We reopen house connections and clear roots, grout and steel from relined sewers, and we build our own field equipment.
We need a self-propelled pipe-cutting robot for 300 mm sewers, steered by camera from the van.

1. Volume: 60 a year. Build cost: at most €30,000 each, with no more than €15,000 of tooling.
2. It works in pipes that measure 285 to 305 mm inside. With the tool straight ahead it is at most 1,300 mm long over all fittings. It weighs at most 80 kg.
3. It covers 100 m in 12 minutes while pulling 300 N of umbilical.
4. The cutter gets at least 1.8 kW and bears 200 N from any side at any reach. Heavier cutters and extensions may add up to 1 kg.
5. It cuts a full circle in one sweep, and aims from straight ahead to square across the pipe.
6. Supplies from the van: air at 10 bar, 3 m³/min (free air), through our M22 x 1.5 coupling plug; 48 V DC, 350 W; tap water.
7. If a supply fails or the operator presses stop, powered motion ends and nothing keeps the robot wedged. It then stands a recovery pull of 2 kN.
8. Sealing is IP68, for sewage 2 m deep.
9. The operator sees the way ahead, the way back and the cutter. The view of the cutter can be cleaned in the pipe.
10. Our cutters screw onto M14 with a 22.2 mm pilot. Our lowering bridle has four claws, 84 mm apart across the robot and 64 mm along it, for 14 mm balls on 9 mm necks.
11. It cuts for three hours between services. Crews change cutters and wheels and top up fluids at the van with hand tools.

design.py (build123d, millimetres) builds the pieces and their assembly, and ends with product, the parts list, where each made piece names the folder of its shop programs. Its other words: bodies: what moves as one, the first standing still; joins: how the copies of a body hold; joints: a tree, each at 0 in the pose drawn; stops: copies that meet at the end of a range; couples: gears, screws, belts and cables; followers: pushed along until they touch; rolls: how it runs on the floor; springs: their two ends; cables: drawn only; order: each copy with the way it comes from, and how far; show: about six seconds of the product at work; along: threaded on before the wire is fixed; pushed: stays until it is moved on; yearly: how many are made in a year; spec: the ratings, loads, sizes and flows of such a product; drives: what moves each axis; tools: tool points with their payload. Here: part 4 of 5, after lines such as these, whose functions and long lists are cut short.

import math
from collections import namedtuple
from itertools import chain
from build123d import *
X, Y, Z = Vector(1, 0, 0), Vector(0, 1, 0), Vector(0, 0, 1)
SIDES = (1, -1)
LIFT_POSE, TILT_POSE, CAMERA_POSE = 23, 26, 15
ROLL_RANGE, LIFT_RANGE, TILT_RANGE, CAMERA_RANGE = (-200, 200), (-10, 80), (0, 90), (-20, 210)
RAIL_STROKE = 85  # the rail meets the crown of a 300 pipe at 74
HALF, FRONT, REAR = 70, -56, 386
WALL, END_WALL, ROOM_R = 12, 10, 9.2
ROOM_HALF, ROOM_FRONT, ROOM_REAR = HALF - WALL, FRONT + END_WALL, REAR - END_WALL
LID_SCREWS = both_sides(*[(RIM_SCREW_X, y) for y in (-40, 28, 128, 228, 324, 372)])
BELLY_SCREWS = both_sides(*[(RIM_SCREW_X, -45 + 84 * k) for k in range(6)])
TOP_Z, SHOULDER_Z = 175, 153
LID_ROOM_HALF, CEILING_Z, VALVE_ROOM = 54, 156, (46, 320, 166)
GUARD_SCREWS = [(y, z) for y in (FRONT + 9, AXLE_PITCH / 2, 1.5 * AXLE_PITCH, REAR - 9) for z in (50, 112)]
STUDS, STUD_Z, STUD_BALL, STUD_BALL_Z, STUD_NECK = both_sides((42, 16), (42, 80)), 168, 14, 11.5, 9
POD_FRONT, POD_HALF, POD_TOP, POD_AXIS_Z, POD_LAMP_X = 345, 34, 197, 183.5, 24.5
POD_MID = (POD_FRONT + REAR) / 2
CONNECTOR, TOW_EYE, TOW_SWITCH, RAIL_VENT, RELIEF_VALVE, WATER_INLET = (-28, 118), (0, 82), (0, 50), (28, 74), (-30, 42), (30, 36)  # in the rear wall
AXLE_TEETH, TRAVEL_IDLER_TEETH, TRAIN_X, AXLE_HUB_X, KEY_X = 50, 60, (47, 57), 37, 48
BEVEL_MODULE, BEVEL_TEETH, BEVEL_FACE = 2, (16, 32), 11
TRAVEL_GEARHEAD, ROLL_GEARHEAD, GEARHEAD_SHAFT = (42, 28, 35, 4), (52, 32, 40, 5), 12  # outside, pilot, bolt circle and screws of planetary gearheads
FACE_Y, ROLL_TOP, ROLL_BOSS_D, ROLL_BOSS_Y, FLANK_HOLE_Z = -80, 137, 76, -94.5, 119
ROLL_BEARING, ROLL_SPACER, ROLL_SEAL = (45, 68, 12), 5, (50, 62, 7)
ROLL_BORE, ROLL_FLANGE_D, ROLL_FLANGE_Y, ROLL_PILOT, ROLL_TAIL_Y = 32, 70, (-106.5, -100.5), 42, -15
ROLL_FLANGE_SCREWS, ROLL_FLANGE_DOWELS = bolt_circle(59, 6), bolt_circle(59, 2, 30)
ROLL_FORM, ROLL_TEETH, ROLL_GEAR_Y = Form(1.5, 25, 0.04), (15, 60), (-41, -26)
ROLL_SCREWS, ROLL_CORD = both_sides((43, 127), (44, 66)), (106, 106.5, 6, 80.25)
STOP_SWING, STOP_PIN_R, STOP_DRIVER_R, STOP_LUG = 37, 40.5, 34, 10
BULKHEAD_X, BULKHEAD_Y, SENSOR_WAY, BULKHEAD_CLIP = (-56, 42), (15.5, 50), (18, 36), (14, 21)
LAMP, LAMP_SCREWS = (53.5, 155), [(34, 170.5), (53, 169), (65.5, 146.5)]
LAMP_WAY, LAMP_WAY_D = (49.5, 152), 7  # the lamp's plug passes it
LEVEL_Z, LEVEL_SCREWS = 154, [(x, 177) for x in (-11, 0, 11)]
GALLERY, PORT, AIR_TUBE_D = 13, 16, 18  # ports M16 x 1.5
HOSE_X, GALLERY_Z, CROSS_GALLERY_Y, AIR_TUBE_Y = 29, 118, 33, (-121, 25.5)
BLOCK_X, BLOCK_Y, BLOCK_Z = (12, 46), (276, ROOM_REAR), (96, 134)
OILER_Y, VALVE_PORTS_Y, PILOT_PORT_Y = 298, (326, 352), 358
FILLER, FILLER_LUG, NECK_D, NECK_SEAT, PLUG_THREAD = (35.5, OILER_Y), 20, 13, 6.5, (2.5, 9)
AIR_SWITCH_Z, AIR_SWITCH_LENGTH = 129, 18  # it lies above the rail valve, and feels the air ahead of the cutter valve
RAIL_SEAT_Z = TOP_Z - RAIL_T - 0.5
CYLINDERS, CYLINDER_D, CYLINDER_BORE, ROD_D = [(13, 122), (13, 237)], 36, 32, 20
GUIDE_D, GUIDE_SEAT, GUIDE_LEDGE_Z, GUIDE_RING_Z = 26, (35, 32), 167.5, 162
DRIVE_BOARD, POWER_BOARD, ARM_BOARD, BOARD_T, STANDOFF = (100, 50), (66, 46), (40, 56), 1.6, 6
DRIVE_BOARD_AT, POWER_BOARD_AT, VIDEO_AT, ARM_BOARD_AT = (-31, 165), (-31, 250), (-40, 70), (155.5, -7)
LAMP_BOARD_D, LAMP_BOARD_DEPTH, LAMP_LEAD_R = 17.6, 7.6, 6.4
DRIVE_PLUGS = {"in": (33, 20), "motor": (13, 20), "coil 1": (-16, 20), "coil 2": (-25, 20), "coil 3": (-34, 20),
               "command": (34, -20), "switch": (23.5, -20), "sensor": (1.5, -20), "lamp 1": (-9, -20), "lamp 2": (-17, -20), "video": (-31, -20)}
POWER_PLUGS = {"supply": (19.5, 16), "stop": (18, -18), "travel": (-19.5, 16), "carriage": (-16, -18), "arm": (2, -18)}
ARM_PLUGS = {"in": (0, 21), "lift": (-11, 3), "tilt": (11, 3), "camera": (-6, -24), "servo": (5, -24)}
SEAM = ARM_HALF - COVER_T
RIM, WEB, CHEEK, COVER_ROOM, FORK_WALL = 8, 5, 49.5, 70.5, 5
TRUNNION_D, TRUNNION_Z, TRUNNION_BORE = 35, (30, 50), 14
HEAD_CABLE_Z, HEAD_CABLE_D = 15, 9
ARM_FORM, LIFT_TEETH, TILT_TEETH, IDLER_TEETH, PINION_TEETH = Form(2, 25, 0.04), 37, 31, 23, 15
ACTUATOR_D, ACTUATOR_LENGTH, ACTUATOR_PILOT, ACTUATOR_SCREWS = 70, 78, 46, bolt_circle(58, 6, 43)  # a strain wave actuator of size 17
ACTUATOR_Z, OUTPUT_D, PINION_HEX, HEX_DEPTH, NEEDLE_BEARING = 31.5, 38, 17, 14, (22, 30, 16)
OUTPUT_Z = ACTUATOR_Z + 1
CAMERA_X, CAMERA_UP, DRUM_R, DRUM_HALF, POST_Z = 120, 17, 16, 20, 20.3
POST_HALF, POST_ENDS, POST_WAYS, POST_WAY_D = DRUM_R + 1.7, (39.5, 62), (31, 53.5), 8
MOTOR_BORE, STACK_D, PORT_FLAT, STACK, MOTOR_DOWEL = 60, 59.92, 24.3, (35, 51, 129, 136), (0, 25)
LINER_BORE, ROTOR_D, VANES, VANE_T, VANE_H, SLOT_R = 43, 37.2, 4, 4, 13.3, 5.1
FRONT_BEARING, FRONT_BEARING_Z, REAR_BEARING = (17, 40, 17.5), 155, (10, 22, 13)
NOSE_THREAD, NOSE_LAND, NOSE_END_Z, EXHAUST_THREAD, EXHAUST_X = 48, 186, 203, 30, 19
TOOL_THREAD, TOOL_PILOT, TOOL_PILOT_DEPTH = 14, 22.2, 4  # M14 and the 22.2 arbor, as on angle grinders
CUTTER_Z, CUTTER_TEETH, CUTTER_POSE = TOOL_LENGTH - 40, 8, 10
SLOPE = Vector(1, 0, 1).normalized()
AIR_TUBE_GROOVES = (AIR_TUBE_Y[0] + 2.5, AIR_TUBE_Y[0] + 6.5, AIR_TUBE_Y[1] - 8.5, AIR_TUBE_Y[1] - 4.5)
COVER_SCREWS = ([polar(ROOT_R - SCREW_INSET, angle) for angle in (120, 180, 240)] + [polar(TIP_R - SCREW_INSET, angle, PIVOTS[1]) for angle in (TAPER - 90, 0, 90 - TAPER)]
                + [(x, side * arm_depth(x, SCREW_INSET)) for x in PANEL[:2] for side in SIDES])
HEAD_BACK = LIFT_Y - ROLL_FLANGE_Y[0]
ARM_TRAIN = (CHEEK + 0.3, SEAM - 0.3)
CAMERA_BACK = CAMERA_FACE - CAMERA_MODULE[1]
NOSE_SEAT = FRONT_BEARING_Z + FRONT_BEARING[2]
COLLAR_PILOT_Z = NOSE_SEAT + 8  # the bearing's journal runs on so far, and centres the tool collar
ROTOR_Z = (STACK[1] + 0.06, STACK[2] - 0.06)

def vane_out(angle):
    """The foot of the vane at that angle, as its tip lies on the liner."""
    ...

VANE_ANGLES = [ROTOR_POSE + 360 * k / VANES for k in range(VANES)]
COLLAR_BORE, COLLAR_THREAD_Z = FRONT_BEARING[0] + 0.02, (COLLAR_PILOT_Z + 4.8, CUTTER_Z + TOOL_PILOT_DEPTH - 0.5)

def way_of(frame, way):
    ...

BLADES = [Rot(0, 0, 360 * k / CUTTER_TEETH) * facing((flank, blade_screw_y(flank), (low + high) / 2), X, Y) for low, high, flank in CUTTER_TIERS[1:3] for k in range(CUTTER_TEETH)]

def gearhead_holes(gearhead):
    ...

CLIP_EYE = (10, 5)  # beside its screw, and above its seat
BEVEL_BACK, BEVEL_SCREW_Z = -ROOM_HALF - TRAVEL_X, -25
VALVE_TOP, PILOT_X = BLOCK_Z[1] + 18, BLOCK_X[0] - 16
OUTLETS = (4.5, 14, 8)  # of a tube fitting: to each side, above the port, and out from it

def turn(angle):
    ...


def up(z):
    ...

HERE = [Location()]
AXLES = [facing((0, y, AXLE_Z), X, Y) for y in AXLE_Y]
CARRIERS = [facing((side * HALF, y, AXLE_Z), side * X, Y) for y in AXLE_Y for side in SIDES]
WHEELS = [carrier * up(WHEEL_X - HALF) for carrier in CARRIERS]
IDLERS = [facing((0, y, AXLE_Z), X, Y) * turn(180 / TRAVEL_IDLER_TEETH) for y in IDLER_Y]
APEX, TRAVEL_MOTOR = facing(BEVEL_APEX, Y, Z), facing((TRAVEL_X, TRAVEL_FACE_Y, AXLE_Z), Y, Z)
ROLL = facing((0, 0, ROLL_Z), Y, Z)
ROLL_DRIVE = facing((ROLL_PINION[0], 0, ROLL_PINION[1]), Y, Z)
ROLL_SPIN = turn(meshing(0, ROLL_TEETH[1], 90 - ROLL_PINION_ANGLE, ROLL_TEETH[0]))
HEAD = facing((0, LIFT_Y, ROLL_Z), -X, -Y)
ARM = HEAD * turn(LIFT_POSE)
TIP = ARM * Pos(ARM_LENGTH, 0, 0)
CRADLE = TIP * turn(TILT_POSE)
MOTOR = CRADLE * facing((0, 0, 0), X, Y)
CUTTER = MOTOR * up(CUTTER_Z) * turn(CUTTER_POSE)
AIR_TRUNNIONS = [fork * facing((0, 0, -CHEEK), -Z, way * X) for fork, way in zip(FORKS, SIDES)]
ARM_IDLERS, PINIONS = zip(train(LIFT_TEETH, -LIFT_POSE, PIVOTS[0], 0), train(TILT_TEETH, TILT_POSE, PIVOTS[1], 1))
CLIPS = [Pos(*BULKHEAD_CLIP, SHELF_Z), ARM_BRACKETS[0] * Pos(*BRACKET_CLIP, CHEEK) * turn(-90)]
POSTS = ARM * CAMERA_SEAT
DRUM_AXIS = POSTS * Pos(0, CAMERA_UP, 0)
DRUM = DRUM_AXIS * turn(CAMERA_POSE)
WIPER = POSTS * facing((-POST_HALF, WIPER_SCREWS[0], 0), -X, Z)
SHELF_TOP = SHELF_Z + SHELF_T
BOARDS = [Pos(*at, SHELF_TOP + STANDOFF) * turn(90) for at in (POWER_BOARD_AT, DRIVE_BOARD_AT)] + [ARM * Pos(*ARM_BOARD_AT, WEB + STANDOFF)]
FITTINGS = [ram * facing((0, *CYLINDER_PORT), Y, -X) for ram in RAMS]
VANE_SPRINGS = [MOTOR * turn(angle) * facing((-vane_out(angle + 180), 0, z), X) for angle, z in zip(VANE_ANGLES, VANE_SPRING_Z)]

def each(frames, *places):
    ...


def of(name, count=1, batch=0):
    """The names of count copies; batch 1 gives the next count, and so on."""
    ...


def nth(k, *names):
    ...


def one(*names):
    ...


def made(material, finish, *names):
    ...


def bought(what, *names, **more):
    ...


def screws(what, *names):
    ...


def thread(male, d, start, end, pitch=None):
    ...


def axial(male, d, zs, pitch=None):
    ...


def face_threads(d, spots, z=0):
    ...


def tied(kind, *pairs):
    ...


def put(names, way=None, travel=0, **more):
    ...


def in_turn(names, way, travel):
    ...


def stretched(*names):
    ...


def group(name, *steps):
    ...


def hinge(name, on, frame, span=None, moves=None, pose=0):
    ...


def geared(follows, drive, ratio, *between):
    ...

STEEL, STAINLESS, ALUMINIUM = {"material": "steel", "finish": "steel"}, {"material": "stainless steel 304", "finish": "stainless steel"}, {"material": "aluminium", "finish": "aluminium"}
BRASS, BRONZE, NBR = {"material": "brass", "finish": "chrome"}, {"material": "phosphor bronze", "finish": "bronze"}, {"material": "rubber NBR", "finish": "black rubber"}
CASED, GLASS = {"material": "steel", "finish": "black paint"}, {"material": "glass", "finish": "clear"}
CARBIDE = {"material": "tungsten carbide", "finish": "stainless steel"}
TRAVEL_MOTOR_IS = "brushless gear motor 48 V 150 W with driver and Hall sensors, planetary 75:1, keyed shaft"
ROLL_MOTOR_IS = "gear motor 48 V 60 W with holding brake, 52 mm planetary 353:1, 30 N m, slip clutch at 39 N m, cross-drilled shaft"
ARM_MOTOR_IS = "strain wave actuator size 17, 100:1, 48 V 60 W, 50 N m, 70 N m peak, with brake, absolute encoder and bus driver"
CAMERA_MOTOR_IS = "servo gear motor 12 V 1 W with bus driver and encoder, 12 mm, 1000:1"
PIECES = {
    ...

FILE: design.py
    **made("aluminium 6061-T6", "aluminium", "Pod", "Right lamp housing", "Left lamp housing", "Level housing", "Roll bulkhead", "Pipe elbow", "Oil bowl", "Arm housing",
           "Gear cover", "Air cover", "Gear bracket", "Rail cylinder", "Camera drum", "Drive post", "Cable post", "Cradle", "Barrel"),
    **made("case-hardening steel 16MnCr5", "steel", "Axle gear", "Travel idler", "Roll pinion", "Roll gear", "Arm idler", "Pinion shaft"),
    **made("alloy steel 42CrMo4", "steel", "Lift gear", "Tilt gear", "Rotor"),
    **made("alloy steel 42CrMo4", "nickel steel", "Cutter body"),
    **made("wear steel 450 HB", "steel", "Stop ring"),
    **made("brass C360", "brass", "Valve block", "Magnet holder"),
    **made("spring steel", "steel", "Rail spring"),
    **made("stainless steel 420", "stainless steel", "Liner", "Tool collar"),
    **made("phosphor bronze", "bronze", "Rail guide", "Rear plate", "Front plate"),
    **made("acetal (POM)", "black plastic", "Side guard", "Skid", "Thrust washer"),
    **made("acetal (POM)", "white plastic", "Board carrier"),
    **made("PA12", "white plastic", "Cable sleeve"),
    **made("phenolic laminate", "brown plastic", "Vane"),
    **made("rubber NR", "black rubber", "Tyre"),
    **made("rubber NBR", "black rubber", "Wiper blade"),
    **made("FR4", "green plastic", "Power board", "Drive board", "Arm board", "Lamp board"),
    **screws("ISO4762 M3x6", "Board screw", "Wiper screw"),
    **screws("ISO4762 M3x8", "Video screw"),
    **screws("ISO4762 M3x14", "Sensor screw"),
    **screws("ISO4762 M3x16", "Cover screw", "Post screw"),
    **screws("ISO4762 M3x20", "Rail valve screw"),
    **screws("ISO4762 M3x25", "Nose screw"),
    **screws("ISO4762 M4x8", "Clip screw"),
    **screws("ISO4762 M4x10", "Pinion screw"),
    **screws("ISO4762 M4x12", "Lid screw", "Carrier screw", "Cylinder screw"),
    **screws("ISO4762 M4x14", "Shelf screw"),
    **screws("ISO4762 M4x16", "Pod screw"),
    **screws("ISO4762 M4x20", "Air trunnion screw", "Arm motor screw"),
    **screws("ISO4762 M4x25", "Cutter valve screw"),
    **screws("ISO4762 M4x40", "Elbow screw"),
    **screws("ISO4762 M5x16", "Head screw"),
    **screws("ISO4762 M5x20", "Block screw", "Bracket screw"),
    **screws("ISO4762 M5x30", "Skid screw"),
    **screws("ISO4762 M5x40", "Trunnion screw"),
    **screws("ISO4762 M5x50", "Draw screw"),
    **screws("ISO4762 M6x20", "Roll housing screw"),
    **screws("ISO4762 M8x20", "Wheel screw"),
    **bought("ISO10642 M4x12 class 10.9, zinc flake, with locking patch", "Blade screw", finish="steel"),
    **screws("ISO10642 M4x16", "Belly screw", "Barrel screw"),
    **screws("ISO10642 M5x12", "Roll motor screw"),
    **screws("ISO10642 M5x16", "Rail screw"),
    **screws("ISO10642 M5x20", "Foot screw"),
    **screws("ISO7380 M4x10", "Guard screw", "Travel motor screw"),
    **screws("ISO4026 M3x5", "Drum screw"),
    **screws("ISO4026 M5x6", "Gear screw"),
    **bought("ISO7089 M5", "Skid washer", finish="stainless steel"),
    **bought("DIN6799 8", "Idler clip"),
    **{name: {"bought": f"ISO2338 {size}"} for name, size in {"Plate dowel": "3x12", "Motor dowel": "3x26", "Rim dowel": "4x12", "Head dowel": "5x14"}.items()},
    **{name: {"bought": f"hardened dowel pin ISO 8734 {size}", "material": "bearing steel 100Cr6", "finish": "steel"} for name, size in {
        "Roll pin": "4 x 20", "Bracket dowel": "5 x 18", "Stop driver": "5 x 16", "Trunnion dowel": "5 x 40", "Cover dowel": "6 x 20", "Stop pin": "6 x 24", "Arm idler pin": "12 x 35"}.items()},
    **bought("stainless dowel pin with extractor thread ISO 8735 5 x 18", "Foot dowel", material="stainless steel 420", finish="stainless steel"),
    **{name: {"bought": f"ORING {size}"} for name, size in {
        "Pilot ring": "4x1.5", "Drum ring": "7.5x1.5", "Lamp ring": "8x1.5", "Post ring": "9x1.5", "Neck ring": "10.5x1.5", "Collar ring": "11x2.5", "Air tube ring": "15.5x1.5",
        "Swivel ring": "17.5x1.5", "Inlet ring": "23x1.5", "Bowl ring": "27.5x1.5", "Piston ring": "27.5x2.5", "Head ring": "46x1.5", "Nose ring": "46.5x1.5",
        "Carrier ring": "47.5x1.5", "Cap ring": "53x1.5", "Barrel ring": "63x1.5"}.items()},
    **bought("ORING 6x1.5", "Stud ring", "Foot ring", "Block ring"),
    **bought("ORING 13.5x1.5", "Pipe ring", "Oiler ring", "Idler ring"),
    **bought("ORING 14x1.5", "Port ring", "Elbow ring"),
    **bought("ORING 32.5x1.5", "Trunnion ring", "Guide ring"),
    **bought("MAGNET 6x3 magnetised across its diameter", "Sensor magnet"),
    **bought("BEARING 6004", "Axle bearing inner", "Axle bearing outer"),
    **bought("BEARING 6805", "Swivel bearing inner", "Swivel bearing outer", "Pinion bearing inner", "Pinion bearing outer"),
    **bought("needle bearing NA 4900 with inner ring, 10 x 22 x 13", "Rear bearing inner", "Rear bearing outer", **STEEL),
    **bought("ball bearing 16007, 35 x 62 x 9", "Pivot bearing inner", "Pivot bearing outer", **STEEL),
    **bought("angular contact ball bearing 71909 AC, 45 x 68 x 12, matched back to back", "Roll bearing inner", "Roll bearing outer", **STEEL),
    **bought("needle bearing NK 22/16, 22 x 30 x 16", "Needle bearing", **STEEL, grams=30),
    **bought("double-row angular contact ball bearing 3203-2RS, 17 x 40 x 17.5", "Front bearing inner", "Front bearing outer", **STEEL),
    **bought("wrapped bronze bush ISO 3547 10 x 12 x 10", "Travel idler bush", "Pinion bush", **BRONZE),
    **bought("wrapped PTFE-lined bush ISO 3547 12 x 14 x 12", "Arm idler bush", **BRONZE),
    **bought("radial seal with two sprung lips back to back, 20 x 35 x 7", "Axle seal", **NBR),
    **bought("radial lip seal 28 x 37 x 4", "Shaft seal", **NBR),
    **bought("radial lip seal for 5 bar, 24 x 35 x 7", "Neck seal", material="rubber FKM", finish="brown rubber"),
    **bought("X-ring 34.59 x 2.62", "Pivot seal", **NBR),
    **bought("X-ring rod seal 20.29 x 2.62", "Rod seal", **NBR),
    **bought("metal-cased rod wiper 20 x 28 x 4", "Rod wiper", **NBR),
    **bought("O-ring 270 x 1.5", "Cover seal", **NBR),
    **bought("radial seal with two sprung lips back to back, 50 x 62 x 7", "Roll seal", **NBR),
    **bought("spliced O-ring, cord 2, 1076 long", "Body seal", **NBR),
    **bought("O-ring 130 x 2", "Roll housing seal", **NBR),
    **bought("O-ring 47 x 2", "Pod seal", **NBR),
    **bought("parallel key DIN 6885 A 6 x 6 x 16", "Axle key", **STEEL),
    **bought("parallel key DIN 6885-3 B 8 x 5 x 14", "Roll key", **STEEL),
    **bought("clamp collar 20 x 30 x 8 with bearing relief", "Axle collar", **STEEL),
    **bought("washer ISO 7093 8.4 x 24 x 2", "Wheel washer", **STAINLESS),
    **bought("washer 4.3 x 15 x 1.2", "Pinion washer", **STAINLESS),
    **bought("shim DIN 988 10 x 16 x 0.8", "Idler shim", **STEEL),
    **bought("shim DIN 988 17 x 24, chosen from 0.3 to 0.7", "Rotor shim", **STEEL),
    **bought("disc spring DIN 2093 C 56, 56 x 28.5 x 1.5, free height 3.45", "Disc spring", material="spring steel", finish="steel"),
    **bought("self-locking bearing nut KM9, M45 x 1.5", "Lock nut", **STEEL, threads=[axial(False, ROLL_BEARING[0], (0, 10), 1.5)]),
    **bought("standoff M3 x 6, male and female", "Standoff", **BRASS, threads=[axial(True, 3, (0, -6)), axial(False, 3, (STANDOFF, STANDOFF - 5))]),
    **bought("hardened bevel pinion, module 2, 16 teeth, bore 12 with keyway", "Bevel pinion", **STEEL),
    **bought("hardened bevel wheel, module 2, 32 teeth, bore 20 with keyway", "Bevel wheel", **STEEL, threads=[thread(False, 5, (0, 17, BEVEL_SCREW_Z), (0, 10, BEVEL_SCREW_Z))]),
    **bought("carbide blade 35 x 15 x 5 with round heel", "Blade", **CARBIDE, grams=34),
    **bought("carbide blade 32 x 15 x 5 with round heel", "Short blade", **CARBIDE, grams=31),
    **bought("carbide brazing tip 14.5 x 8.5 x 4, ground to form", "Face tip", **CARBIDE, grams=6),
    **bought("carbide brazing tip 25.5 x 8.5 x 4, ground to form", "Centre tip", **CARBIDE, grams=9),
    **bought("centrifugal governor for air motors, DN12, open to 4600 rpm and shut at 5400, M5 stem with locking patch", "Governor", **STAINLESS, grams=22,
             threads=[axial(True, 5, (STACK[1] - REAR_BEARING[2], STACK[1] - REAR_BEARING[2] + 6.5))]),
    **bought(TRAVEL_MOTOR_IS, "Travel motor", **CASED, grams=1000, threads=face_threads(TRAVEL_GEARHEAD[3], gearhead_holes(TRAVEL_GEARHEAD))),
    **bought(TRAVEL_MOTOR_IS, "Travel motor shaft", **STEEL, grams=20, threads=[axial(False, 4, (23, 13))]),
    **bought(ROLL_MOTOR_IS, "Roll motor", **CASED, grams=1300, threads=face_threads(ROLL_GEARHEAD[3], gearhead_holes(ROLL_GEARHEAD))),
    **bought(ROLL_MOTOR_IS, "Roll motor shaft", **STEEL, grams=20),
    **bought(ARM_MOTOR_IS, "Arm motor", **CASED, grams=800, threads=face_threads(4, ACTUATOR_SCREWS, ACTUATOR_Z)),
    **bought(ARM_MOTOR_IS, "Arm motor shaft", **STEEL, grams=150, threads=[axial(False, 5, (OUTPUT_Z - HEX_DEPTH, OUTPUT_Z - HEX_DEPTH - 11.5))]),
    **bought(CAMERA_MOTOR_IS, "Camera motor", **CASED, grams=13),
    **bought(CAMERA_MOTOR_IS, "Camera motor shaft", **STEEL, grams=1),
    **bought("magnetic angle sensor 5 V, 12 bit, multi-turn, 28 mm", "Angle sensor", material="PBT", finish="black plastic", grams=12),
    **bought("camera module 12 V 0.6 W with sapphire window, 14 mm", "Pod camera", material="glass", finish="black plastic", grams=5),
    **bought("camera module 12 V 1 W with LED ring, 16 mm", "Work camera", material="glass", finish="black plastic", grams=6),
    **bought("sealed LED lamp 12 V 1 W, 11.5 mm", "Pod lamp", material="glass", finish="black plastic", grams=3),
    **bought("three-channel video switch with two select inputs and line driver, 12 V 1 W", "Video driver", **ALUMINIUM, grams=15),
    **bought("sapphire window 20 x 2", "Lamp window", **GLASS),
    **bought("polished sapphire tube 32 x 30 x 33", "Drum window", **GLASS),
    **bought("ball inclinometer 22 x 7", "Level", material="acrylic", finish="grey plastic", grams=4),
    **bought("sealing plug 12 x 3.5", "Post plug", **STAINLESS),
    **bought("nylon cable sleeve 8 x 9 x 28", "Head sleeve", material="PA6", finish="white plastic"),
    **bought("nylon P-clip 8 for M4", "Cable clip", material="PA6", finish="white plastic"),
    **bought("nylon cable sleeve 7 x 8 x 11", "Lead sleeve", material="PA6", finish="white plastic"),
    **bought("rubber plug for a hole of 4", "Drum plug", **NBR),
    **bought("felt wick 4 mm on a wire core", "Wick", material="felt", finish="white felt"),
    **bought("watertight 12-pole socket M24 x 1.5 with O-ring, keyed, 48 V 15 A", "Umbilical socket", **STAINLESS, grams=60, threads=[axial(True, 24, (0, -END_WALL), 1.5)]),
    **bought("eye bolt DIN 580 M10, 230 kg, set with thread sealant", "Tow eye", **STAINLESS, threads=[axial(True, 10, (0, -17))]),
    **bought("slack-hose pull switch 12 V, M16 x 1.5 with O-ring", "Tow switch", **STAINLESS, grams=50, threads=[axial(True, PORT, (0, -END_WALL), 1.5)]),
    **bought("fill valve with cap, M10 x 1 with O-ring", "Fill valve", **STAINLESS, threads=[axial(True, 10, (0, -8), 1)]),
    **bought("relief valve 0.5 bar, M16 x 1.5 with O-ring", "Relief valve", **STAINLESS, grams=25, threads=[axial(True, PORT, (0, -END_WALL), 1.5)]),
    **bought("exhaust with non-return valve for 4 mm tube, M10 x 1 with O-ring", "Rail vent", **STAINLESS, grams=12, threads=[axial(True, 10, (0, -END_WALL), 1)]),
    **bought("water coupling plug for 3 mm tube, M10 x 1 with O-ring", "Water inlet", **STAINLESS, grams=14, threads=[axial(True, 10, (0, -END_WALL), 1)]),
    **bought("nozzle with an 80 degree flat fan and a side jet, for 3 mm tube, M5 with O-ring", "Nozzle", **STAINLESS, threads=[axial(True, 5, (0, -7))]),
    **bought("air coupling plug M22 x 1.5 with bonded seal", "Air inlet", **STAINLESS, threads=[axial(True, 22, (0, -END_WALL - 11), 1.5)]),
    **bought("hose barb M16 x 1.5 taper with thread sealant and ear clamp", "Hose barb", **BRASS, threads=[axial(True, PORT, (0, -8), 1.5)]),
    **bought("socket plug M16 x 1.5 with bonded seal", "Gallery plug", **BRASS, threads=[axial(True, PORT, (0, -5), 1.5)]),
    **bought("swivel push-in elbow M5 with O-ring and two outlets for 4 mm tube, with blanking plug", "Tube fitting", **BRASS, grams=9, threads=[axial(True, 5, (0, -4))]),
    **bought("flush non-return valve with six open ports and a rubber flap, M30 x 1.5 with O-ring", "Exhaust valve", **STAINLESS, grams=25, threads=[axial(True, EXHAUST_THREAD, (0, -7), 1.5)]),
    **bought("2/2 manifold solenoid valve 48 V 4 W, DN12, 10 bar, normally shut", "Cutter valve", **ALUMINIUM, grams=130),
    **bought("3/2 manifold solenoid valve 48 V 2 W, 10 bar, normally vented, throttled push-in ports", "Rail valve", **ALUMINIUM, grams=60),
    **bought("miniature pressure switch 48 V, open below 7 bar, M5 with O-ring", "Air switch", **STAINLESS, grams=8, threads=[axial(True, 5, (0, -4))]),
}
for name, planned in {
    "Lid": [thread(False, 8, (*at, STUD_Z - 2.3), (*at, CEILING_Z)) for at in STUDS] + [thread(False, PORT, (*FILLER, RAIL_SEAT_Z - 2.4), (*FILLER, RAIL_SEAT_Z - PLUG_THREAD[1] - 2), 1.5)],
    "Lifting stud": [axial(True, 8, (-2.5, -11))],
    "Valve block": [thread(False, 30, (HOSE_X, OILER_Y, BLOCK_Z[0] + 2.4), (HOSE_X, OILER_Y, BLOCK_Z[0] + 8.5), 1.5)],
    "Roll shaft": [axial(True, ROLL_BEARING[0], (ROLL_GEAR_Y[1] + 1.15, ROLL_TAIL_Y), 1.5)], "Oil plug": [axial(True, PORT, [-z for z in PLUG_THREAD], 1.5)], "Oil bowl": [axial(True, 30, (2.5, 8.5), 1.5)],
    "Barrel": [axial(False, NOSE_THREAD, (NOSE_LAND, NOSE_SEAT + 3.15), 1.5)], "Nose nut": [axial(True, NOSE_THREAD, (NOSE_SEAT + 3.5, NOSE_LAND - 2.3), 1.5)],
    "Rotor": [axial(True, TOOL_THREAD, (COLLAR_PILOT_Z + 3.3, CUTTER_Z + 22))], "Tool collar": [axial(False, TOOL_THREAD, COLLAR_THREAD_Z)], "Cutter body": [axial(False, TOOL_THREAD, (TOOL_PILOT_DEPTH, 24))],
}.items():
    PIECES[name]["threads"] = planned

AXLE_NAMES, IDLER_NAMES, ARM_AXES = ["front axle", "middle axle", "rear axle"], ["front idler", "rear idler"], ["lift", "tilt"]
AXLE_COPIES, HUB_COPIES, PIVOT_GEARS = of("Axle", 2) + of("Drive axle"), one("Head", "Cradle"), one("Lift gear", "Tilt gear")
BLADE_COPIES = of("Blade", CUTTER_TEETH) + of("Short blade", CUTTER_TEETH)
TIP_COPIES = of("Face tip", CUTTER_TEETH - 1) + one("Centre tip")
WHEEL_PARTS = ("Axle bearing inner", "Wheel hub", "Tyre", "Wheel washer", "Wheel screw", "Hub cap", "Cap ring")


def on_axle(k):
    return [AXLE_COPIES[k], *nth(k, "Axle key", "Axle gear", "Gear screw"), *chain(*[of(name, 2, k) for name in WHEEL_PARTS])]


def on_hub(k):
    return [HUB_COPIES[k], PIVOT_GEARS[k], *nth(k, "Gear trunnion", "Trunnion ring", "Pivot bearing inner", "Swivel bearing outer", "Shaft seal"), *of("Trunnion dowel", 4, k), *of("Trunnion screw", 4, k)]


def on_arm(k):
    counts = {"Cover screw": len(COVER_SCREWS), "Thrust washer": 2, "Bracket dowel": 2, "Post screw": 2, "Bracket screw": 4, "Air trunnion screw": 4, "Arm motor screw": len(ACTUATOR_SCREWS)}
    return [*nth(k, "Pivot bearing outer", "Pivot seal", "Air trunnion", "Swivel ring", "Swivel bearing inner", "Arm idler pin", "Gear bracket", "Needle bearing", "Arm motor"),
            *nth(k, "Cover seal", "Cover dowel", "Post ring", "Lead sleeve", "Hose barb"), *nth(k + 2, "Trunnion ring"), *chain(*[of(name, count, k) for name, count in counts.items()])]


BODIES = {
    "carriage": one("Chassis"),
    **{name: on_axle(k) + (nth(k, "Axle collar") if k < 2 else ["Bevel wheel-1", "Axle key-4", "Gear screw-4"]) for k, name in enumerate(AXLE_NAMES)},
    **{name: nth(k, "Travel idler", "Travel idler bush") for k, name in enumerate(IDLER_NAMES)},
    "travel pinion": one("Travel motor shaft", "Bevel pinion", "Pinion bearing inner", "Pinion washer", "Pinion screw"),
    "head": on_hub(0) + one("Roll shaft", "Roll key", "Roll gear", "Lock nut", "Stop driver", "Head ring", "Skid", "Air tube", "Cable sleeve", "Head sleeve", "Inner spacer") + of("Roll bearing inner", 2) + of("Head dowel", 2)
    + of("Head screw", len(ROLL_FLANGE_SCREWS)) + of("Skid screw", 2) + of("Skid washer", 2) + of("Air tube ring", len(AIR_TUBE_GROOVES)),
    "roll pinion": one("Roll motor shaft", "Roll pinion", "Roll pin", "Magnet holder", "Sensor magnet"),
    "stop ring": one("Stop ring"),
    "arm": one("Arm housing", "Gear cover", "Air cover", "Drive post", "Cable post", "Camera motor", "Post plug", "Wiper bar", "Wiper blade", "Nozzle", "Arm board") + on_arm(0) + on_arm(1) + of("Standoff", 4, 2)
    + of("Board screw", 4, 2) + of("Wiper screw", 2) + nth(1, "Cable clip", "Clip screw"),
    **{f"{axis} idler": nth(k, "Arm idler", "Arm idler bush") for k, axis in enumerate(ARM_AXES)},
    **{f"{axis} pinion": nth(k, "Arm motor shaft", "Pinion shaft", "Draw screw") for k, axis in enumerate(ARM_AXES)},
    "cradle": on_hub(1) + one("Exhaust valve", "Motor dowel", "Rear plate", "Rear bearing outer", "Liner", "Front plate", "Plate dowel", "Disc spring", "Barrel ring", "Barrel", "Neck seal", "Front bearing outer", "Nose nut", "Nose ring")
    + ["Shaft seal-3"] + of("Barrel screw", 4),
    "spindle": one("Rotor", "Governor", "Rear bearing inner", "Rotor shim", "Front bearing inner", "Collar ring", "Tool collar", "Cutter body") + of("Vane spring", 2) + BLADE_COPIES + of("Blade screw", len(BLADES))
    + TIP_COPIES,
    **{f"vane {k + 1}": nth(k, "Vane") for k in range(VANES)},
    "rail": one("Pressure rail") + of("Rail piston", 2) + of("Piston ring", 2) + of("Rail screw", 2),
    "camera": one("Camera drum", "Work camera", "Drum window", "Drum screw", "Drum plug", "Camera motor shaft") + of("Drum ring", 2),
}

JOINS = [
    *tied("press", *[(dowel_, "Chassis-1") for dowel_ in of("Rim dowel", 4)], *[(pin, "Roll housing-1") for pin in of("Stop pin", 2) + one("Roll seal") + of("Roll bearing outer", 2)],
          *[(ring_, "Roll shaft-1") for ring_ in of("Roll bearing inner", 2)], *[(dowel_, "Head-1") for dowel_ in of("Head dowel", 2)],
          one("Pinion bearing inner", "Bevel pinion"), one("Pinion bush", "Chassis"), one("Stop driver", "Roll gear"), one("Roll pin", "Roll motor shaft"),
          *zip(of("Foot dowel", 4), 2 * one("Travel bracket") + 2 * one("Roll bulkhead")),
          one("Wick", "Oil plug"), one("Drum plug", "Camera drum"), one("Motor dowel", "Cradle"), one("Plate dowel", "Front plate"),
          one("Rear bearing inner", "Rotor"), one("Rear bearing outer", "Rear plate"), one("Neck seal", "Barrel"), ("Shaft seal-3", "Nose nut-1")),
    *tied("solder", *[(tip, "Cutter body-1") for tip in TIP_COPIES]),  # silver-brazed by torch
    *tied("glue", *[(module, "Pod-1") for module in of("Pod camera", 2) + of("Pod lamp", 2)], one("Level", "Level housing"), one("Work camera", "Camera drum"), one("Drum window", "Camera drum"),
          one("Camera motor", "Drive post"), one("Post plug", "Drive post"), one("Cable sleeve", "Gear trunnion"), one("Head sleeve", "Head"), one("Wiper blade", "Wiper bar"),
          one("Magnet holder", "Roll pinion"), one("Sensor magnet", "Magnet holder")),
]
for k in range(len(WHEELS)):
    JOINS += tied("press", nth(k, "Axle bearing outer", "Bearing carrier"), nth(k, "Axle seal", "Bearing carrier"), (f"Axle bearing inner-{k + 1}", AXLE_COPIES[k // 2]))
    JOINS += tied("press", nth(k, "Cap ring", "Wheel hub"), nth(k, "Cap ring", "Hub cap"))  # the squeezed O-ring grips both by friction alone
    JOINS += tied("overmould", nth(k, "Tyre", "Wheel hub"))
for k, lamp_housing_ in enumerate(one("Right lamp housing", "Left lamp housing")):
    JOINS += tied("glue", *[(part_, lamp_housing_) for part_ in nth(k, "Lamp board", "Lamp window")], (f"Lead sleeve-{k + 1}", "Arm housing-1"))
    JOINS += tied("clamp", nth(k, "Axle collar", "Axle"))
    JOINS += tied("press", nth(k, "Rod wiper", "Rail guide"), nth(k, "Travel idler bush", "Travel idler"), nth(k, "Arm idler bush", "Arm idler"), nth(k, "Arm idler pin", "Gear bracket"), nth(k, "Needle bearing", "Gear bracket"),
                  *[(part_, "Arm housing-1") for part_ in nth(k, "Pivot bearing outer", "Pivot seal", "Cover dowel") + of("Bracket dowel", 2, k)],
                  *[(part_, HUB_COPIES[k]) for part_ in nth(k, "Swivel bearing outer", "Shaft seal") + of("Trunnion dowel", 4, k)],
                  nth(k, "Pivot bearing inner", "Gear trunnion"))

JOINTS = [
    *[hinge(name, "carriage", frame) for name, frame in zip(AXLE_NAMES + IDLER_NAMES, AXLES + each(IDLERS, up(sum(TRAIN_X) / 2)))],
    hinge("travel pinion", "carriage", TRAVEL_MOTOR),
    hinge("arm roll", "carriage", ROLL * up(FRONT), ROLL_RANGE, "head"),
    hinge("roll pinion", "carriage", ROLL_DRIVE),
    hinge("stop ring", "carriage", ROLL * up(ROOM_FRONT + 2.5), (-STOP_SWING, STOP_SWING)),
    hinge("lift", "head", HEAD, LIFT_RANGE, "arm", LIFT_POSE),
    hinge("tilt", "arm", TIP, TILT_RANGE, "cradle", TILT_POSE),
    *[hinge(f"{axis} {name}", "arm", frames[k] * up(z)) for k, axis in enumerate(ARM_AXES) for name, frames, z in (("idler", ARM_IDLERS, sum(ARM_TRAIN) / 2), ("pinion", PINIONS, CHEEK - NEEDLE_BEARING[2] / 2))],
    hinge("spindle", "cradle", MOTOR * up(FRONT_BEARING_Z)),
    *[{"name": f"vane {k + 1}", "type": "slide", "on": "spindle", "moves": f"vane {k + 1}", "at": (MOTOR * turn(angle) * Pos(ROTOR_D / 2 - 2, 0, sum(ROTOR_Z) / 2)).position, "axis": way_of(MOTOR * turn(angle), X),
       "range": [SLOT_R - vane_out(angle), max(map(vane_out, range(360))) - vane_out(angle)]} for k, angle in enumerate(VANE_ANGLES)],
    {"name": "rail", "type": "slide", "on": "carriage", "moves": "rail", "at": (*CYLINDERS[0], GUIDE_RING_Z), "axis": Z, "range": [0, RAIL_STROKE]},
    hinge("camera", "arm", DRUM_AXIS, CAMERA_RANGE, pose=CAMERA_POSE),
]

COUPLES = [
    geared("travel pinion", "rear axle", -BEVEL_TEETH[1] / BEVEL_TEETH[0], *one("Bevel pinion", "Bevel wheel")),
    *[geared(IDLER_NAMES[k], AXLE_NAMES[k + 1], -AXLE_TEETH / TRAVEL_IDLER_TEETH, f"Travel idler-{k + 1}", f"Axle gear-{k + 2}") for k in (1, 0)],
    *[geared(AXLE_NAMES[k], IDLER_NAMES[k], -TRAVEL_IDLER_TEETH / AXLE_TEETH, *nth(k, "Axle gear", "Travel idler")) for k in (1, 0)],
    geared("roll pinion", "arm roll", -ROLL_TEETH[1] / ROLL_TEETH[0], *one("Roll pinion", "Roll gear")),
]
for k, (axis, ratio) in enumerate(zip(ARM_AXES, (LIFT_TEETH / IDLER_TEETH, -TILT_TEETH / IDLER_TEETH))):
    COUPLES += [geared(f"{axis} idler", axis, ratio, f"Arm idler-{k + 1}", PIVOT_GEARS[k]),
                geared(f"{axis} pinion", f"{axis} idler", -IDLER_TEETH / PINION_TEETH, *nth(k, "Pinion shaft", "Arm idler"))]


def axle_steps(k):
    """Gear and collar or bevel wheel wait inside, the axle goes through them, and a carrier closes each side."""
    keys, far = nth(k, "Axle key") + ["Axle key-4"] * (k == 2), f"Axle collar-{k + 1}" if k < 2 else "Bevel wheel-1"
    steps = [put(nth(k, "Axle gear"), path=[X * -11, Z * 130] if k else [Z * 130]), put([far], Z, 130), group(AXLE_NAMES[k], put([AXLE_COPIES[k]]), put(keys, Y, 10)), put([f"@{AXLE_NAMES[k]}"], X, 180)]
    for n in (2 * k, 2 * k + 1):
        out = way_of(CARRIERS[n], Z)
        steps += [group(f"carrier {n + 1}", put(nth(n, "Bearing carrier")), put(nth(n, "Axle seal"), -out, 25), put(nth(n, "Axle bearing inner", "Axle bearing outer"), -out, 15), stretched(f"Carrier ring-{n + 1}")),
                  put([f"@carrier {n + 1}"], out, 50), put(of("Carrier screw", 4, n), out, 35)]
    return steps + [put(nth(k, "Gear screw") + ["Gear screw-4"] * (k == 2), Z, 70)]


def arm_drive_steps(k):
    out, axis = way_of(ARM, Z), ARM_AXES[k]
    return [group(f"{axis} drive", put(nth(k, "Gear bracket")), put(nth(k, "Needle bearing"), -out, 50), put(nth(k, "Arm idler pin"), out, 18), put(nth(k, "Arm motor", "Arm motor shaft"), -out, 32),
                  put(of("Arm motor screw", len(ACTUATOR_SCREWS), k), out, 25), put(nth(k, "Pinion shaft"), out, 55), put(nth(k, "Draw screw"), out, 65)),
            group(f"{axis} idler", put(nth(k, "Arm idler")), put(nth(k, "Arm idler bush"), out, 15))]


def pivot_steps(k):
    out = way_of(ARM, Z)
    return [put(of("Thrust washer", 2, k), path=[way_of(ARM, Y) * 65, Z * 40]),
            group(f"gear trunnion {k + 1}", put(nth(k, "Gear trunnion")), stretched(f"Trunnion ring-{k + 1}")), put([f"@gear trunnion {k + 1}"], out, 45),
            put(of("Trunnion dowel", 4, k), out, 50), put([PIVOT_GEARS[k]], out, 25), put(of("Trunnion screw", 4, k), out, 55),
            group(f"air trunnion {k + 1}", put(nth(k, "Air trunnion")), stretched(f"Trunnion ring-{k + 3}", f"Swivel ring-{k + 1}"), put(nth(k, "Hose barb"), way_of(AIR_TRUNNIONS[k], X), 12)),
            put([f"@air trunnion {k + 1}"], -out, 55), put(of("Air trunnion screw", 4, k), -out, 30)]


def swivel_steps(k):
    return [put(nth(k, "Swivel bearing inner", "Swivel bearing outer"), X, 15), put(nth(k, "Shaft seal"), X, 8)]


def wheel_steps(n):
    out = way_of(WHEELS[n], Z)
    return [group(f"wheel {n + 1}", put(nth(n, "Wheel hub")), put(nth(n, "Tyre"), out, 45)), group(f"cap {n + 1}", put(nth(n, "Hub cap")), stretched(f"Cap ring-{n + 1}")),
            *in_turn([f"@wheel {n + 1}", *nth(n, "Wheel washer", "Wheel screw"), f"@cap {n + 1}"], out, 35)]


SPINDLE, BACK = way_of(MOTOR, Z), way_of(POSTS, Y)
ORDER = [
    group("air tube", put(one("Air tube")), stretched(*of("Air tube ring", len(AIR_TUBE_GROOVES)))),
    group("head", put(one("Head")), *swivel_steps(0), put(one("Head sleeve"), Y, 35), put(of("Head dowel", 2) + one("Head ring"), Y, 18), put(["@air tube"], Y, 18), put(one("Roll shaft"), Y, 140),
          put(of("Head screw", len(ROLL_FLANGE_SCREWS)), Y, 145), put(one("Skid"), -Z, 10), put(of("Skid washer", 2), -Z, 20), put(of("Skid screw", 2), -Z, 50)),
    group("roll housing", put(one("Roll housing")), put(one("Roll seal"), -Y, 12), *[put(nth(k, "Roll bearing inner", "Roll bearing outer"), Y, 35) for k in (0, 1)],
          put(one("Outer spacer"), Y, 12), put(["@head"], -Y, 125), put(one("Angle sensor", "Roll housing seal") + of("Stop pin", 2), Y, 60), put(of("Sensor screw", 2), Y, 60)),
    put(one("Chassis")), put(one("Pinion bush"), -Y, 15), put(["@roll housing"], -Y, 90), put(of("Roll housing screw", len(ROLL_SCREWS)), path=[Y * 25, Y * 100]),
    *[put([name], path=[Y * 95, Z * 100]) for name in one("Inner spacer", "Stop ring")], put(one("Roll key"), Z, 40),
    group("roll gear", put(one("Roll gear")), put(one("Stop driver"), -Y, 16)), *[put([name], path=[Y * 75, Z * 110]) for name in ("@roll gear", "Lock nut-1")],
    put(of("Rim dowel", 2) + one("Body seal"), -Z, 12), put(one("Belly plate"), -Z, 10), put(of("Belly screw", len(BELLY_SCREWS)), -Z, 20),
    axle_steps(0)[0],  # the front axle follows its gear once the roll pinion has passed under its place
    *chain(*[[group(name, put(nth(k, "Travel idler")), put(nth(k, "Travel idler bush"), X, 12)), group(f"{name} pin", put(nth(k, "Idler pin")), stretched(f"Idler ring-{k + 1}")),
              put([f"@{name}"], path=[X * -11, Z * 130]), put([f"@{name} pin"], X, 35), put(nth(k, "Idler shim"), path=[X * -11, Z * 130]), put(nth(k, "Idler clip"), Z, 130)] for k, name in enumerate(IDLER_NAMES)]),
    *axle_steps(2),
    group("roll pinion", put(one("Roll pinion")), *in_turn(one("Magnet holder", "Sensor magnet"), -Y, 8)),
    group("roll drive", put(one("Roll bulkhead")), put(one("Roll motor", "Roll motor shaft"), Y, 60), put(of("Roll motor screw", 4), -Y, 20), put(["@roll pinion"], -Y, 25),
          put(one("Roll pin"), way_of(ROLL_DRIVE * ROLL_SPIN, X), 90), put(one("Gallery plug"), X, 10), put(one("Elbow ring"), Z, 5), put(of("Foot ring", 10)[6:], -Z, 5)),
    put(["@roll drive"], path=[Y * 75, Z * 130]), put(of("Foot dowel", 2, 1), -Z, 25), put(of("Foot screw", 2, 2), -Z, 25), *axle_steps(0)[1:],
    group("travel drive", put(one("Travel bracket")), put(one("Travel motor", "Travel motor shaft"), -Y, 35), put(of("Travel motor screw", 4), Y, 30),
          group("bevel pinion", put(one("Bevel pinion")), put(one("Pinion bearing inner", "Pinion bearing outer"), -Y, 15)),
          *in_turn(["@bevel pinion", *one("Pinion washer", "Pinion screw")], Y, 25), put(of("Foot ring", 6), -Z, 5)),
    put(["@travel drive"], path=[Y * -15, Z * 130]), put(of("Foot dowel", 2), -Z, 25), put(of("Foot screw", 4), -Z, 25), *axle_steps(1),
    group("valve block", put(one("Valve block")), put(one("Air switch"), -X, 12), put(of("Port ring", 2), Z, 5), put(one("Cutter valve"), Z, 5), put(of("Cutter valve screw", 2), Z, 30), *in_turn(one("Pilot ring", "Rail valve"), -X, 5),
          put(of("Rail valve screw", 2), -X, 50), put(of("Block ring", 2) + one("Inlet ring"), Y, 5),
          group("oil bowl", put(one("Oil bowl")), stretched("Bowl ring-1")), put(["@oil bowl"], -Z, 10), group("air pipe", put(one("Air pipe")), stretched(*of("Pipe ring", 2))), put(["@air pipe"], -Y, 15),
          group("elbow", put(one("Pipe elbow")), put(["Gallery plug-2"], X, 10)), put(["@elbow"], -Y, 15)),
    put(["@valve block"], Z, 115), put(of("Elbow screw", 2), Z, 50),
    put(of("Block screw", 2) + one("Air inlet", "Umbilical socket", "Tow switch", "Relief valve", "Rail vent", "Water inlet"), Y, 35), put(one("Tow eye"), Y, 25),
    put(one("Board carrier"), Z, 45), put(of("Shelf screw", 4) + of("Standoff", 8) + one("Video driver"), Z, 50), put(one("Power board", "Drive board"), Z, 40), put(of("Board screw", 8) + of("Video screw", 2), Z, 45),
    *in_turn(one("Cable clip", "Clip screw"), Z, 45),
    *arm_drive_steps(0), *arm_drive_steps(1),
    group("arm", put(one("Arm housing")), put(of("Pivot seal", 2), -X, 30), *[put(nth(k, "Pivot bearing inner", "Pivot bearing outer"), -X, 25) for k in (0, 1)],
          put(of("Bracket dowel", 4) + of("Cover dowel", 2) + of("Standoff", 4, 2), -X, 75), put(one("Arm board"), -X, 60), put(of("Board screw", 4, 2), -X, 65),
          *chain(*[[put([f"@{axis} drive"], -X, 115), put(of("Bracket screw", 4, k), X, 85), put([f"@{axis} idler"], -X, 25)] for k, axis in enumerate(ARM_AXES)]),
          *in_turn(nth(1, "Cable clip", "Clip screw"), -X, 30)),
    put(["@arm"], way_of(ARM, X), 100), *pivot_steps(0), put(one("Cable sleeve"), -X, 45),
    group("cradle", put(one("Cradle")), *swivel_steps(1), put(one("Exhaust valve"), way_of(CRADLE, Y), 10)), put(["@cradle"], way_of(ARM, X), 85), *pivot_steps(1),
    group("drum", put(one("Camera drum")), put(one("Work camera"), way_of(DRUM, X), 25), put(one("Drum window"), way_of(DRUM, -Z), 45), stretched(*of("Drum ring", 2))),
    group("camera", put(one("Drive post")), put(one("Camera motor", "Camera motor shaft"), -X, 50), put(one("Post plug"), -X, 6), put(["@drum"], X, 18),
          *in_turn(one("Drum screw", "Drum plug"), way_of(DRUM, -X), 20), put(one("Cable post"), X, 12), put(of("Post ring", 2), -BACK, 5)),
    put(of("Lead sleeve", 2) + one("Nozzle"), BACK, 20), put(["@camera"], BACK, 20), put(of("Post screw", 4), BACK, 35),
    group("wiper", put(one("Wiper bar")), put(one("Wiper blade"), way_of(WIPER, -Z), 5)), put(["@wiper"], path=[way_of(WIPER, Z) * 5, BACK * 40]), put(of("Wiper screw", 2), path=[way_of(WIPER, Z) * 10, BACK * 40]),
    # the arm's leads and tubes are plugged in before its covers go on
    *chain(*[[group(f"cover {k + 1}", put([name]), put(nth(k, "Cover seal"), side * X, 5)), put([f"@cover {k + 1}"], -side * X, 50),
              put(of("Cover screw", len(COVER_SCREWS), k), -side * X, 55)] for k, (side, name) in enumerate(zip(SIDES, one("Gear cover", "Air cover")))]),
    group("pod", put(one("Pod")), put(one("Pod camera") + of("Pod lamp", 2), -Y, 15), put(["Pod camera-2"], Y, 15)),
    *[group(f"guide {k + 1}", put(nth(k, "Rail guide")), stretched(*nth(k, "Guide ring", "Rod seal")), put(nth(k, "Rod wiper"), Z, 8)) for k in (0, 1)],
    *[group(f"piston {k + 1}", put(nth(k, "Rail piston")), stretched(f"Piston ring-{k + 1}")) for k in (0, 1)],
    *[group(f"cylinder {k + 1}", put(nth(k, "Rail cylinder")), put(nth(k, "Tube fitting"), way_of(frame, Z), 8)) for k, frame in enumerate(FITTINGS)],
    *[group(f"stud {k + 1}", put(nth(k, "Lifting stud")), stretched(f"Stud ring-{k + 1}")) for k in range(len(STUDS))],
    *[group(f"lamp {k + 1}", put([name]), *in_turn(nth(k, "Lamp board", "Lamp window"), -Y, 12), put(nth(k, "Lamp ring"), Y, 5)) for k, name in enumerate(one("Right lamp housing", "Left lamp housing"))],
    group("level", put(one("Level housing")), put(one("Level"), -Y, 12)),
    group("lid", put(one("Lid")), *in_turn(["@guide 1", "@guide 2"], -Z, 35), put(of("Rail spring", 2), -Z, 45), *in_turn(["@piston 1", "@piston 2", "@cylinder 1", "@cylinder 2"], -Z, 145),
          put(of("Cylinder screw", 8), -Z, 150), put(one("Pod seal"), Z, 10), put(["@pod"], Z, 10), put(of("Pod screw", 2), -Z, 40),
          *in_turn([f"@stud {k + 1}" for k in range(len(STUDS))], Z, 30), put(one("Fill valve"), SLOPE, 25),
          *in_turn(["@lamp 1", "@lamp 2", "@level"], -Y, 10), put(of("Nose screw", 2 * len(LAMP_SCREWS) + len(LEVEL_SCREWS)), -Y, 35)),
    # the lid brings the cylinders' link tube with it; its leads and the feed tube have loops, and are plugged in while it hangs above the carriage
    put(of("Rim dowel", 2, 1) + ["Body seal-2"], Z, 20), put(["@lid"], Z, 140), put(of("Lid screw", len(LID_SCREWS)), Z, 65),
    group("filler neck", put(one("Filler neck")), stretched(*of("Neck ring", 2))), put(["@filler neck"], Z, 45),
    group("oil plug", put(one("Oil plug")), put(one("Wick"), -Z, 12), stretched("Oiler ring-1")), put(["@oil plug"], Z, 150), put(one("Pressure rail"), Z, 55), put(of("Rail screw", 2), Z, 40),
    *chain(*[[put(nth(k, "Side guard"), side * X, 40), put(of("Guard screw", len(GUARD_SCREWS), k), side * X, 45)] for k, side in enumerate(SIDES)]),
    # the needle bearing comes apart: a flat ram presses its inner ring flush with the rotor's tail, and its outer ring flush with the plate; the one then slides into the other
    group("rotor tail", put(one("Rotor")), put(one("Rear bearing inner"), -SPINDLE, 16)),
    group("rotor", put(one("Rear plate")), put(one("Rear bearing outer"), SPINDLE, 16), put(["@rotor tail"], SPINDLE, 16), put(one("Governor"), -SPINDLE, 15),
          *[put(nth(k, "Vane spring"), way_of(frame, Z), 45) for k, frame in enumerate(VANE_SPRINGS)],
          *[put(nth(k, "Vane"), way_of(MOTOR * turn(angle), X), 30) for k, angle in enumerate(VANE_ANGLES)],
          group("front plate", put(one("Front plate")), put(one("Plate dowel"), -SPINDLE, 10)), *in_turn(["Liner-1", "@front plate", "Disc spring-1"], SPINDLE, 190)),
    put(one("Motor dowel", "Barrel ring"), SPINDLE, 12), put(["@rotor"], SPINDLE, 30), put(one("Barrel"), SPINDLE, 200), put(of("Barrel screw", 4), SPINDLE, 215),
    put(one("Neck seal"), SPINDLE, 100), put(one("Rotor shim"), SPINDLE, 90), put(one("Front bearing inner", "Front bearing outer"), SPINDLE, 90), stretched("Collar ring-1"),
    group("nose", put(one("Nose nut")), put(["Shaft seal-3"], SPINDLE, 8), stretched("Nose ring-1")), *in_turn(["@nose", "Tool collar-1"], SPINDLE, 70),
    group("cutter", put(one("Cutter body")), put(TIP_COPIES, SPINDLE, 12),
          *chain(*[[put([BLADE_COPIES[k]], way_of(CUTTER * place, X), 50), put(nth(k, "Blade screw"), way_of(CUTTER * place, Z), 30)] for k, place in enumerate(BLADES)])), put(["@cutter"], SPINDLE, 28),
    *chain(*map(wheel_steps, range(len(WHEELS)))),
]


def laid(body, frame, *stations):
    """Stations (x, y, z, direction) of a cable, in a frame of that body."""
    return [[body, (frame * Pos(x, y, z)).position, way_of(frame, Vector(way).normalized())] for x, y, z, way in stations]


def inside(*stations):
    return laid("carriage", HERE[0], *stations)


def in_arm(*stations):
    return laid("arm", ARM, *stations)


def plug(board, name, way=Z):
    return laid("arm" if board == 2 else "carriage", BOARDS[board], (*(POWER_PLUGS, DRIVE_PLUGS, ARM_PLUGS)[board][name], BOARD_T + 7, way))


def cable(d, *runs, finish="black rubber"):
    return {"d": d, "finish": finish, "through": list(chain(*runs))}


LOOP_R, LOOP_TURNS, LOOP_Y = 12.5, 6, (-8, -86)  # over the roll's range the loop's radius goes from 11.4 to 13.8, clear of tube and bore


def into_arm(ahead, nest):
    """From the clip on the bulkhead in a loose helix round the air tube, then through the head and the lift trunnion to the clip in the arm. ahead and nest keep the lines apart in the shaft and in the sleeves."""
    (across, above), pitch = nest, (LOOP_Y[0] - LOOP_Y[1]) / LOOP_TURNS
    helix = [laid("head" if k else "carriage", ROLL * turn(-90 * k), (LOOP_R, 0, LOOP_Y[0] - ahead - pitch * k / 4, (0, -2 * math.pi * LOOP_R, -pitch))) for k in range(4 * LOOP_TURNS + 1)]
    eye = (across - CLIP_EYE[0], 0, CLIP_EYE[1] + above, -Y)
    return [*laid("carriage", CLIPS[0], eye), *chain(*helix),
            *laid("head", HEAD, (HEAD_BACK + 3, across, HEAD_CABLE_Z + above, X), (-11, across, HEAD_CABLE_Z + above, X), (2 - above, across, TRUNNION_Z[0], Z)),
            *laid("arm", ARM * Pos(0, across, 0), (-3, 0, 55, Z), (9, 4, SEAM + 3.8, (1, 0.5, 0)), (45, 24, SEAM + 3.8, (1, 0.2, 0)), (90, 26, 58, (1, 0, -0.2))),
            *laid("arm", CLIPS[1], (-across - CLIP_EYE[0], 0, CLIP_EYE[1] + above, Y))]


def outlet(k, side, way):
    return laid("carriage", FITTINGS[k], (side * OUTLETS[0], *OUTLETS[1:], way * Y))


def into_drum(x, y):
    """Up the cable post and along the drum's stub, then by the slot to the camera's back."""
    return (laid("arm", POSTS, (x, -RIM, -POST_WAYS[0], Y), (x, CAMERA_UP - 6, -POST_WAYS[0], Y))
            + laid("camera", DRUM, (x, 0, -25, Z), (x, y, -14, Z), (CAMERA_BACK - 5, y, -3, Z), (CAMERA_BACK, y, 2.5, X)))


SOCKET_Y, DRIVER_Y, DRIVER_Z = ROOM_REAR - 6, VIDEO_AT[1] + 14, SHELF_TOP + 8
# Rails: 48 V 8 A from the umbilical socket, through the power board's 10 A fuse. Behind it a 1 A fuse feeds the converters of the drive board and the arm board,
#   and the stop relay feeds three branches: travel (5 A fuse), carriage (3 A) and arm (3 A). The stop button above ground holds the relay by its own core; the brakes fall in with it.
#   Two pressure switches lie in that core: one above ground, ahead of the water tap, open below 1 bar, and the air switch on the valve block, to which the core loops from the socket.
#   The drive board makes 12 V 1.5 A for lamps, pod and video driver, and 5 V 0.5 A for its controller and sensors; the arm board makes 12 V 0.5 A. An RS-485 pair joins all nodes.
# Travel motor, 3.9 A peak: its own driver, from the power board's travel plug, with a speed command from the drive board.
# Drive board, 2.1 A of its plug's 3 A: a bridge behind a 2 A fuse for the roll motor, 1.6 A peak; coil 1 cutter valve, coil 2 rail valve, coil 3 roll brake; sensor: roll angle;
#   switch: the slack-hose switch; lamps 1 and 2; video: supply and two select lines of the video driver, which feeds the pod's cameras and lamps. A sensor on the board reads the body's pressure.
# Arm board, 2.5 A, by the arm cable from the power board (three cores, bus pair): lift and tilt actuators, 1.25 A peak each behind a 2 A fuse, with their own drivers, brakes and encoders;
#   servo: the camera's motor, on the bus, with 12 V only while the arm branch is live; camera: the working camera, whose coax runs to the video driver.
# Air, 10 bar: inlet, cutter valve, oiler, pipe, elbow, bulkhead, air tube, head, trunnion, hose, trunnion, cradle, governor, liner, exhaust valve; rail valve, both cylinders, and out by the rail vent.
#   The body is filled to 0.3 bar, so that a leak blows outward, and shows on the pressure sensor.
# Water, from a tap above ground: inlet, tube, nozzle; a jet flushes the camera's window, and a flat fan wets the cutter at every tilt.
CABLES = [
    cable(5, inside((CONNECTOR[0] - 3, SOCKET_Y, CONNECTOR[1] - 3, -Y), (-47, 290, 147, -Y)), plug(0, "supply", -Z)),
    cable(3, inside((CONNECTOR[0] + 3, SOCKET_Y, CONNECTOR[1] + 4, -Y), (-20, 284, 143, -Y)), plug(0, "stop", -Z)),
    cable(2, inside((CONNECTOR[0] + 8, SOCKET_Y, CONNECTOR[1], -Y), (BLOCK_X[0] - AIR_SWITCH_LENGTH, VALVE_PORTS_Y[1], AIR_SWITCH_Z, X))),
    cable(3, inside((CONNECTOR[0] - 4, SOCKET_Y, CONNECTOR[1] + 4, -Y), (-52, 290, 139, -Y), (-54, 150, 139, -Y), (-50, DRIVER_Y, DRIVER_Z, -Y))),
    cable(5, plug(0, "travel"), inside((-25, 218, 148, (1, -0.6, 0)), (-2, 205, 125, -Z), (-2, 205, 86.5, -Z))),
    cable(5, plug(0, "carriage"), inside((-32, 216, 143, (-1, -1, 0))), plug(1, "in", -Z)),
    cable(2.5, plug(1, "command"), inside((-5, 194, 138, (1, -0.8, 0)), (1, 190, 127, -Z), (1, 190, 81, -Z))),
    cable(4, plug(1, "motor"), inside((-27, 163, 147, (1, -0.6, 0)), (-2, 148, 124, -Z), (-2, 148, 75, -Z), (-13, 148, 56, (-0.9, 0, -0.4)))),
    cable(2, plug(1, "coil 3"), inside((-27, 137, 143, X), (-3, 142, 124, -Z), (-3, 142, 75, -Z), (-13, 142, 56, (-0.9, 0, -0.4)))),
    cable(3, plug(1, "sensor"), inside((-12, 150, 143, -Y), (-12, 108, 141, -Y), (8, 88, 112, (0.3, -0.2, -1)), (16, 80, 62, -Z), (SENSOR_WAY[0], 55, SENSOR_WAY[1], -Y), (SENSOR_WAY[0], FRONT + 1, SENSOR_WAY[1], -Y),
                                       (8, FRONT - 10, 38.5, (-1, 0, 0.25)), (-17.9, FRONT - 10, 45, (-1, 0, 0.25)))),
    *[cable(2, plug(1, name), inside((-20 - 3 * k, 130, 146, -Y), (-22 - 3 * k, 92, 146, -Y), (5, 72 - 12 * k, 147 - 12 * k, (1 - k, -1, 0)), (side * 42, 10, 149, -Y),
                                     (side * LAMP_WAY[0], ROOM_FRONT + 12, LAMP_WAY[1], -Y), (side * LAMP_WAY[0], FACE_Y + LAMP_BOARD_DEPTH, LAMP_WAY[1], -Y)))
      for k, (side, name) in enumerate(zip(SIDES, ("lamp 1", "lamp 2")))],
    cable(2.5, plug(1, "coil 1"), inside((-38, 165, 151, Y), (-36, 295, 151, Y), (HOSE_X - 46, 324, VALVE_TOP - 9, X))),
    cable(2.5, plug(1, "coil 2"), inside((-42, 158, 151, Y), (-40, 290, 151, Y), (-42, 332, 120, (0, 1, -0.8)), (PILOT_X - 22, 350, 112, X))),
    cable(3, plug(1, "switch"), inside((-12, 208, 145, Y), (-11, 275, 145, Y), (2.5, 302, 118, -Z), (2.5, 302, 72, -Z), (0, 325, TOW_SWITCH[1], Y), (0, ROOM_REAR - 16, TOW_SWITCH[1], Y))),
    cable(3, plug(1, "video"), inside((-18, 118, 140, (-0.5, -1, 0)), (-31, DRIVER_Y, DRIVER_Z, -Y))),
    *[cable(2, inside((x, DRIVER_Y, DRIVER_Z, Y), (x - 4, 125, 154, Y), (x - 4, 285, 154, Y), (x - 4, 312, 118, Y), (way, POD_MID - 14, 156, Y), (way, POD_MID - end, TOP_Z - 5, Z),
                      (way, POD_MID + 7.5 * end, POD_AXIS_Z, end * Y)))
      for x, way, end in ((-46, -POD_LAMP_X, -1), (-43, -1.2, -1), (-40, 1.2, 1), (-37, POD_LAMP_X, -1))],
    cable(4, plug(0, "arm"), inside((-26, 232, 147, -Y), (-28, 160, 152, -Y), (-22, 85, 138, -Y)), into_arm(0, (1.7, 0)), in_arm((142, 20, 50, (1, -0.5, -0.7))), plug(2, "in", -Z)),
    cable(1.2, inside((VIDEO_AT[0] + 7, VIDEO_AT[1] - 14, DRIVER_Z, -Y)), into_arm(-3.5, (-0.8, 2.8)), in_arm((142, 30, 42, -Z), (143, 30, -12, -Z), (130, 29, -31, -X)), into_drum(-0.9, -0.9)),
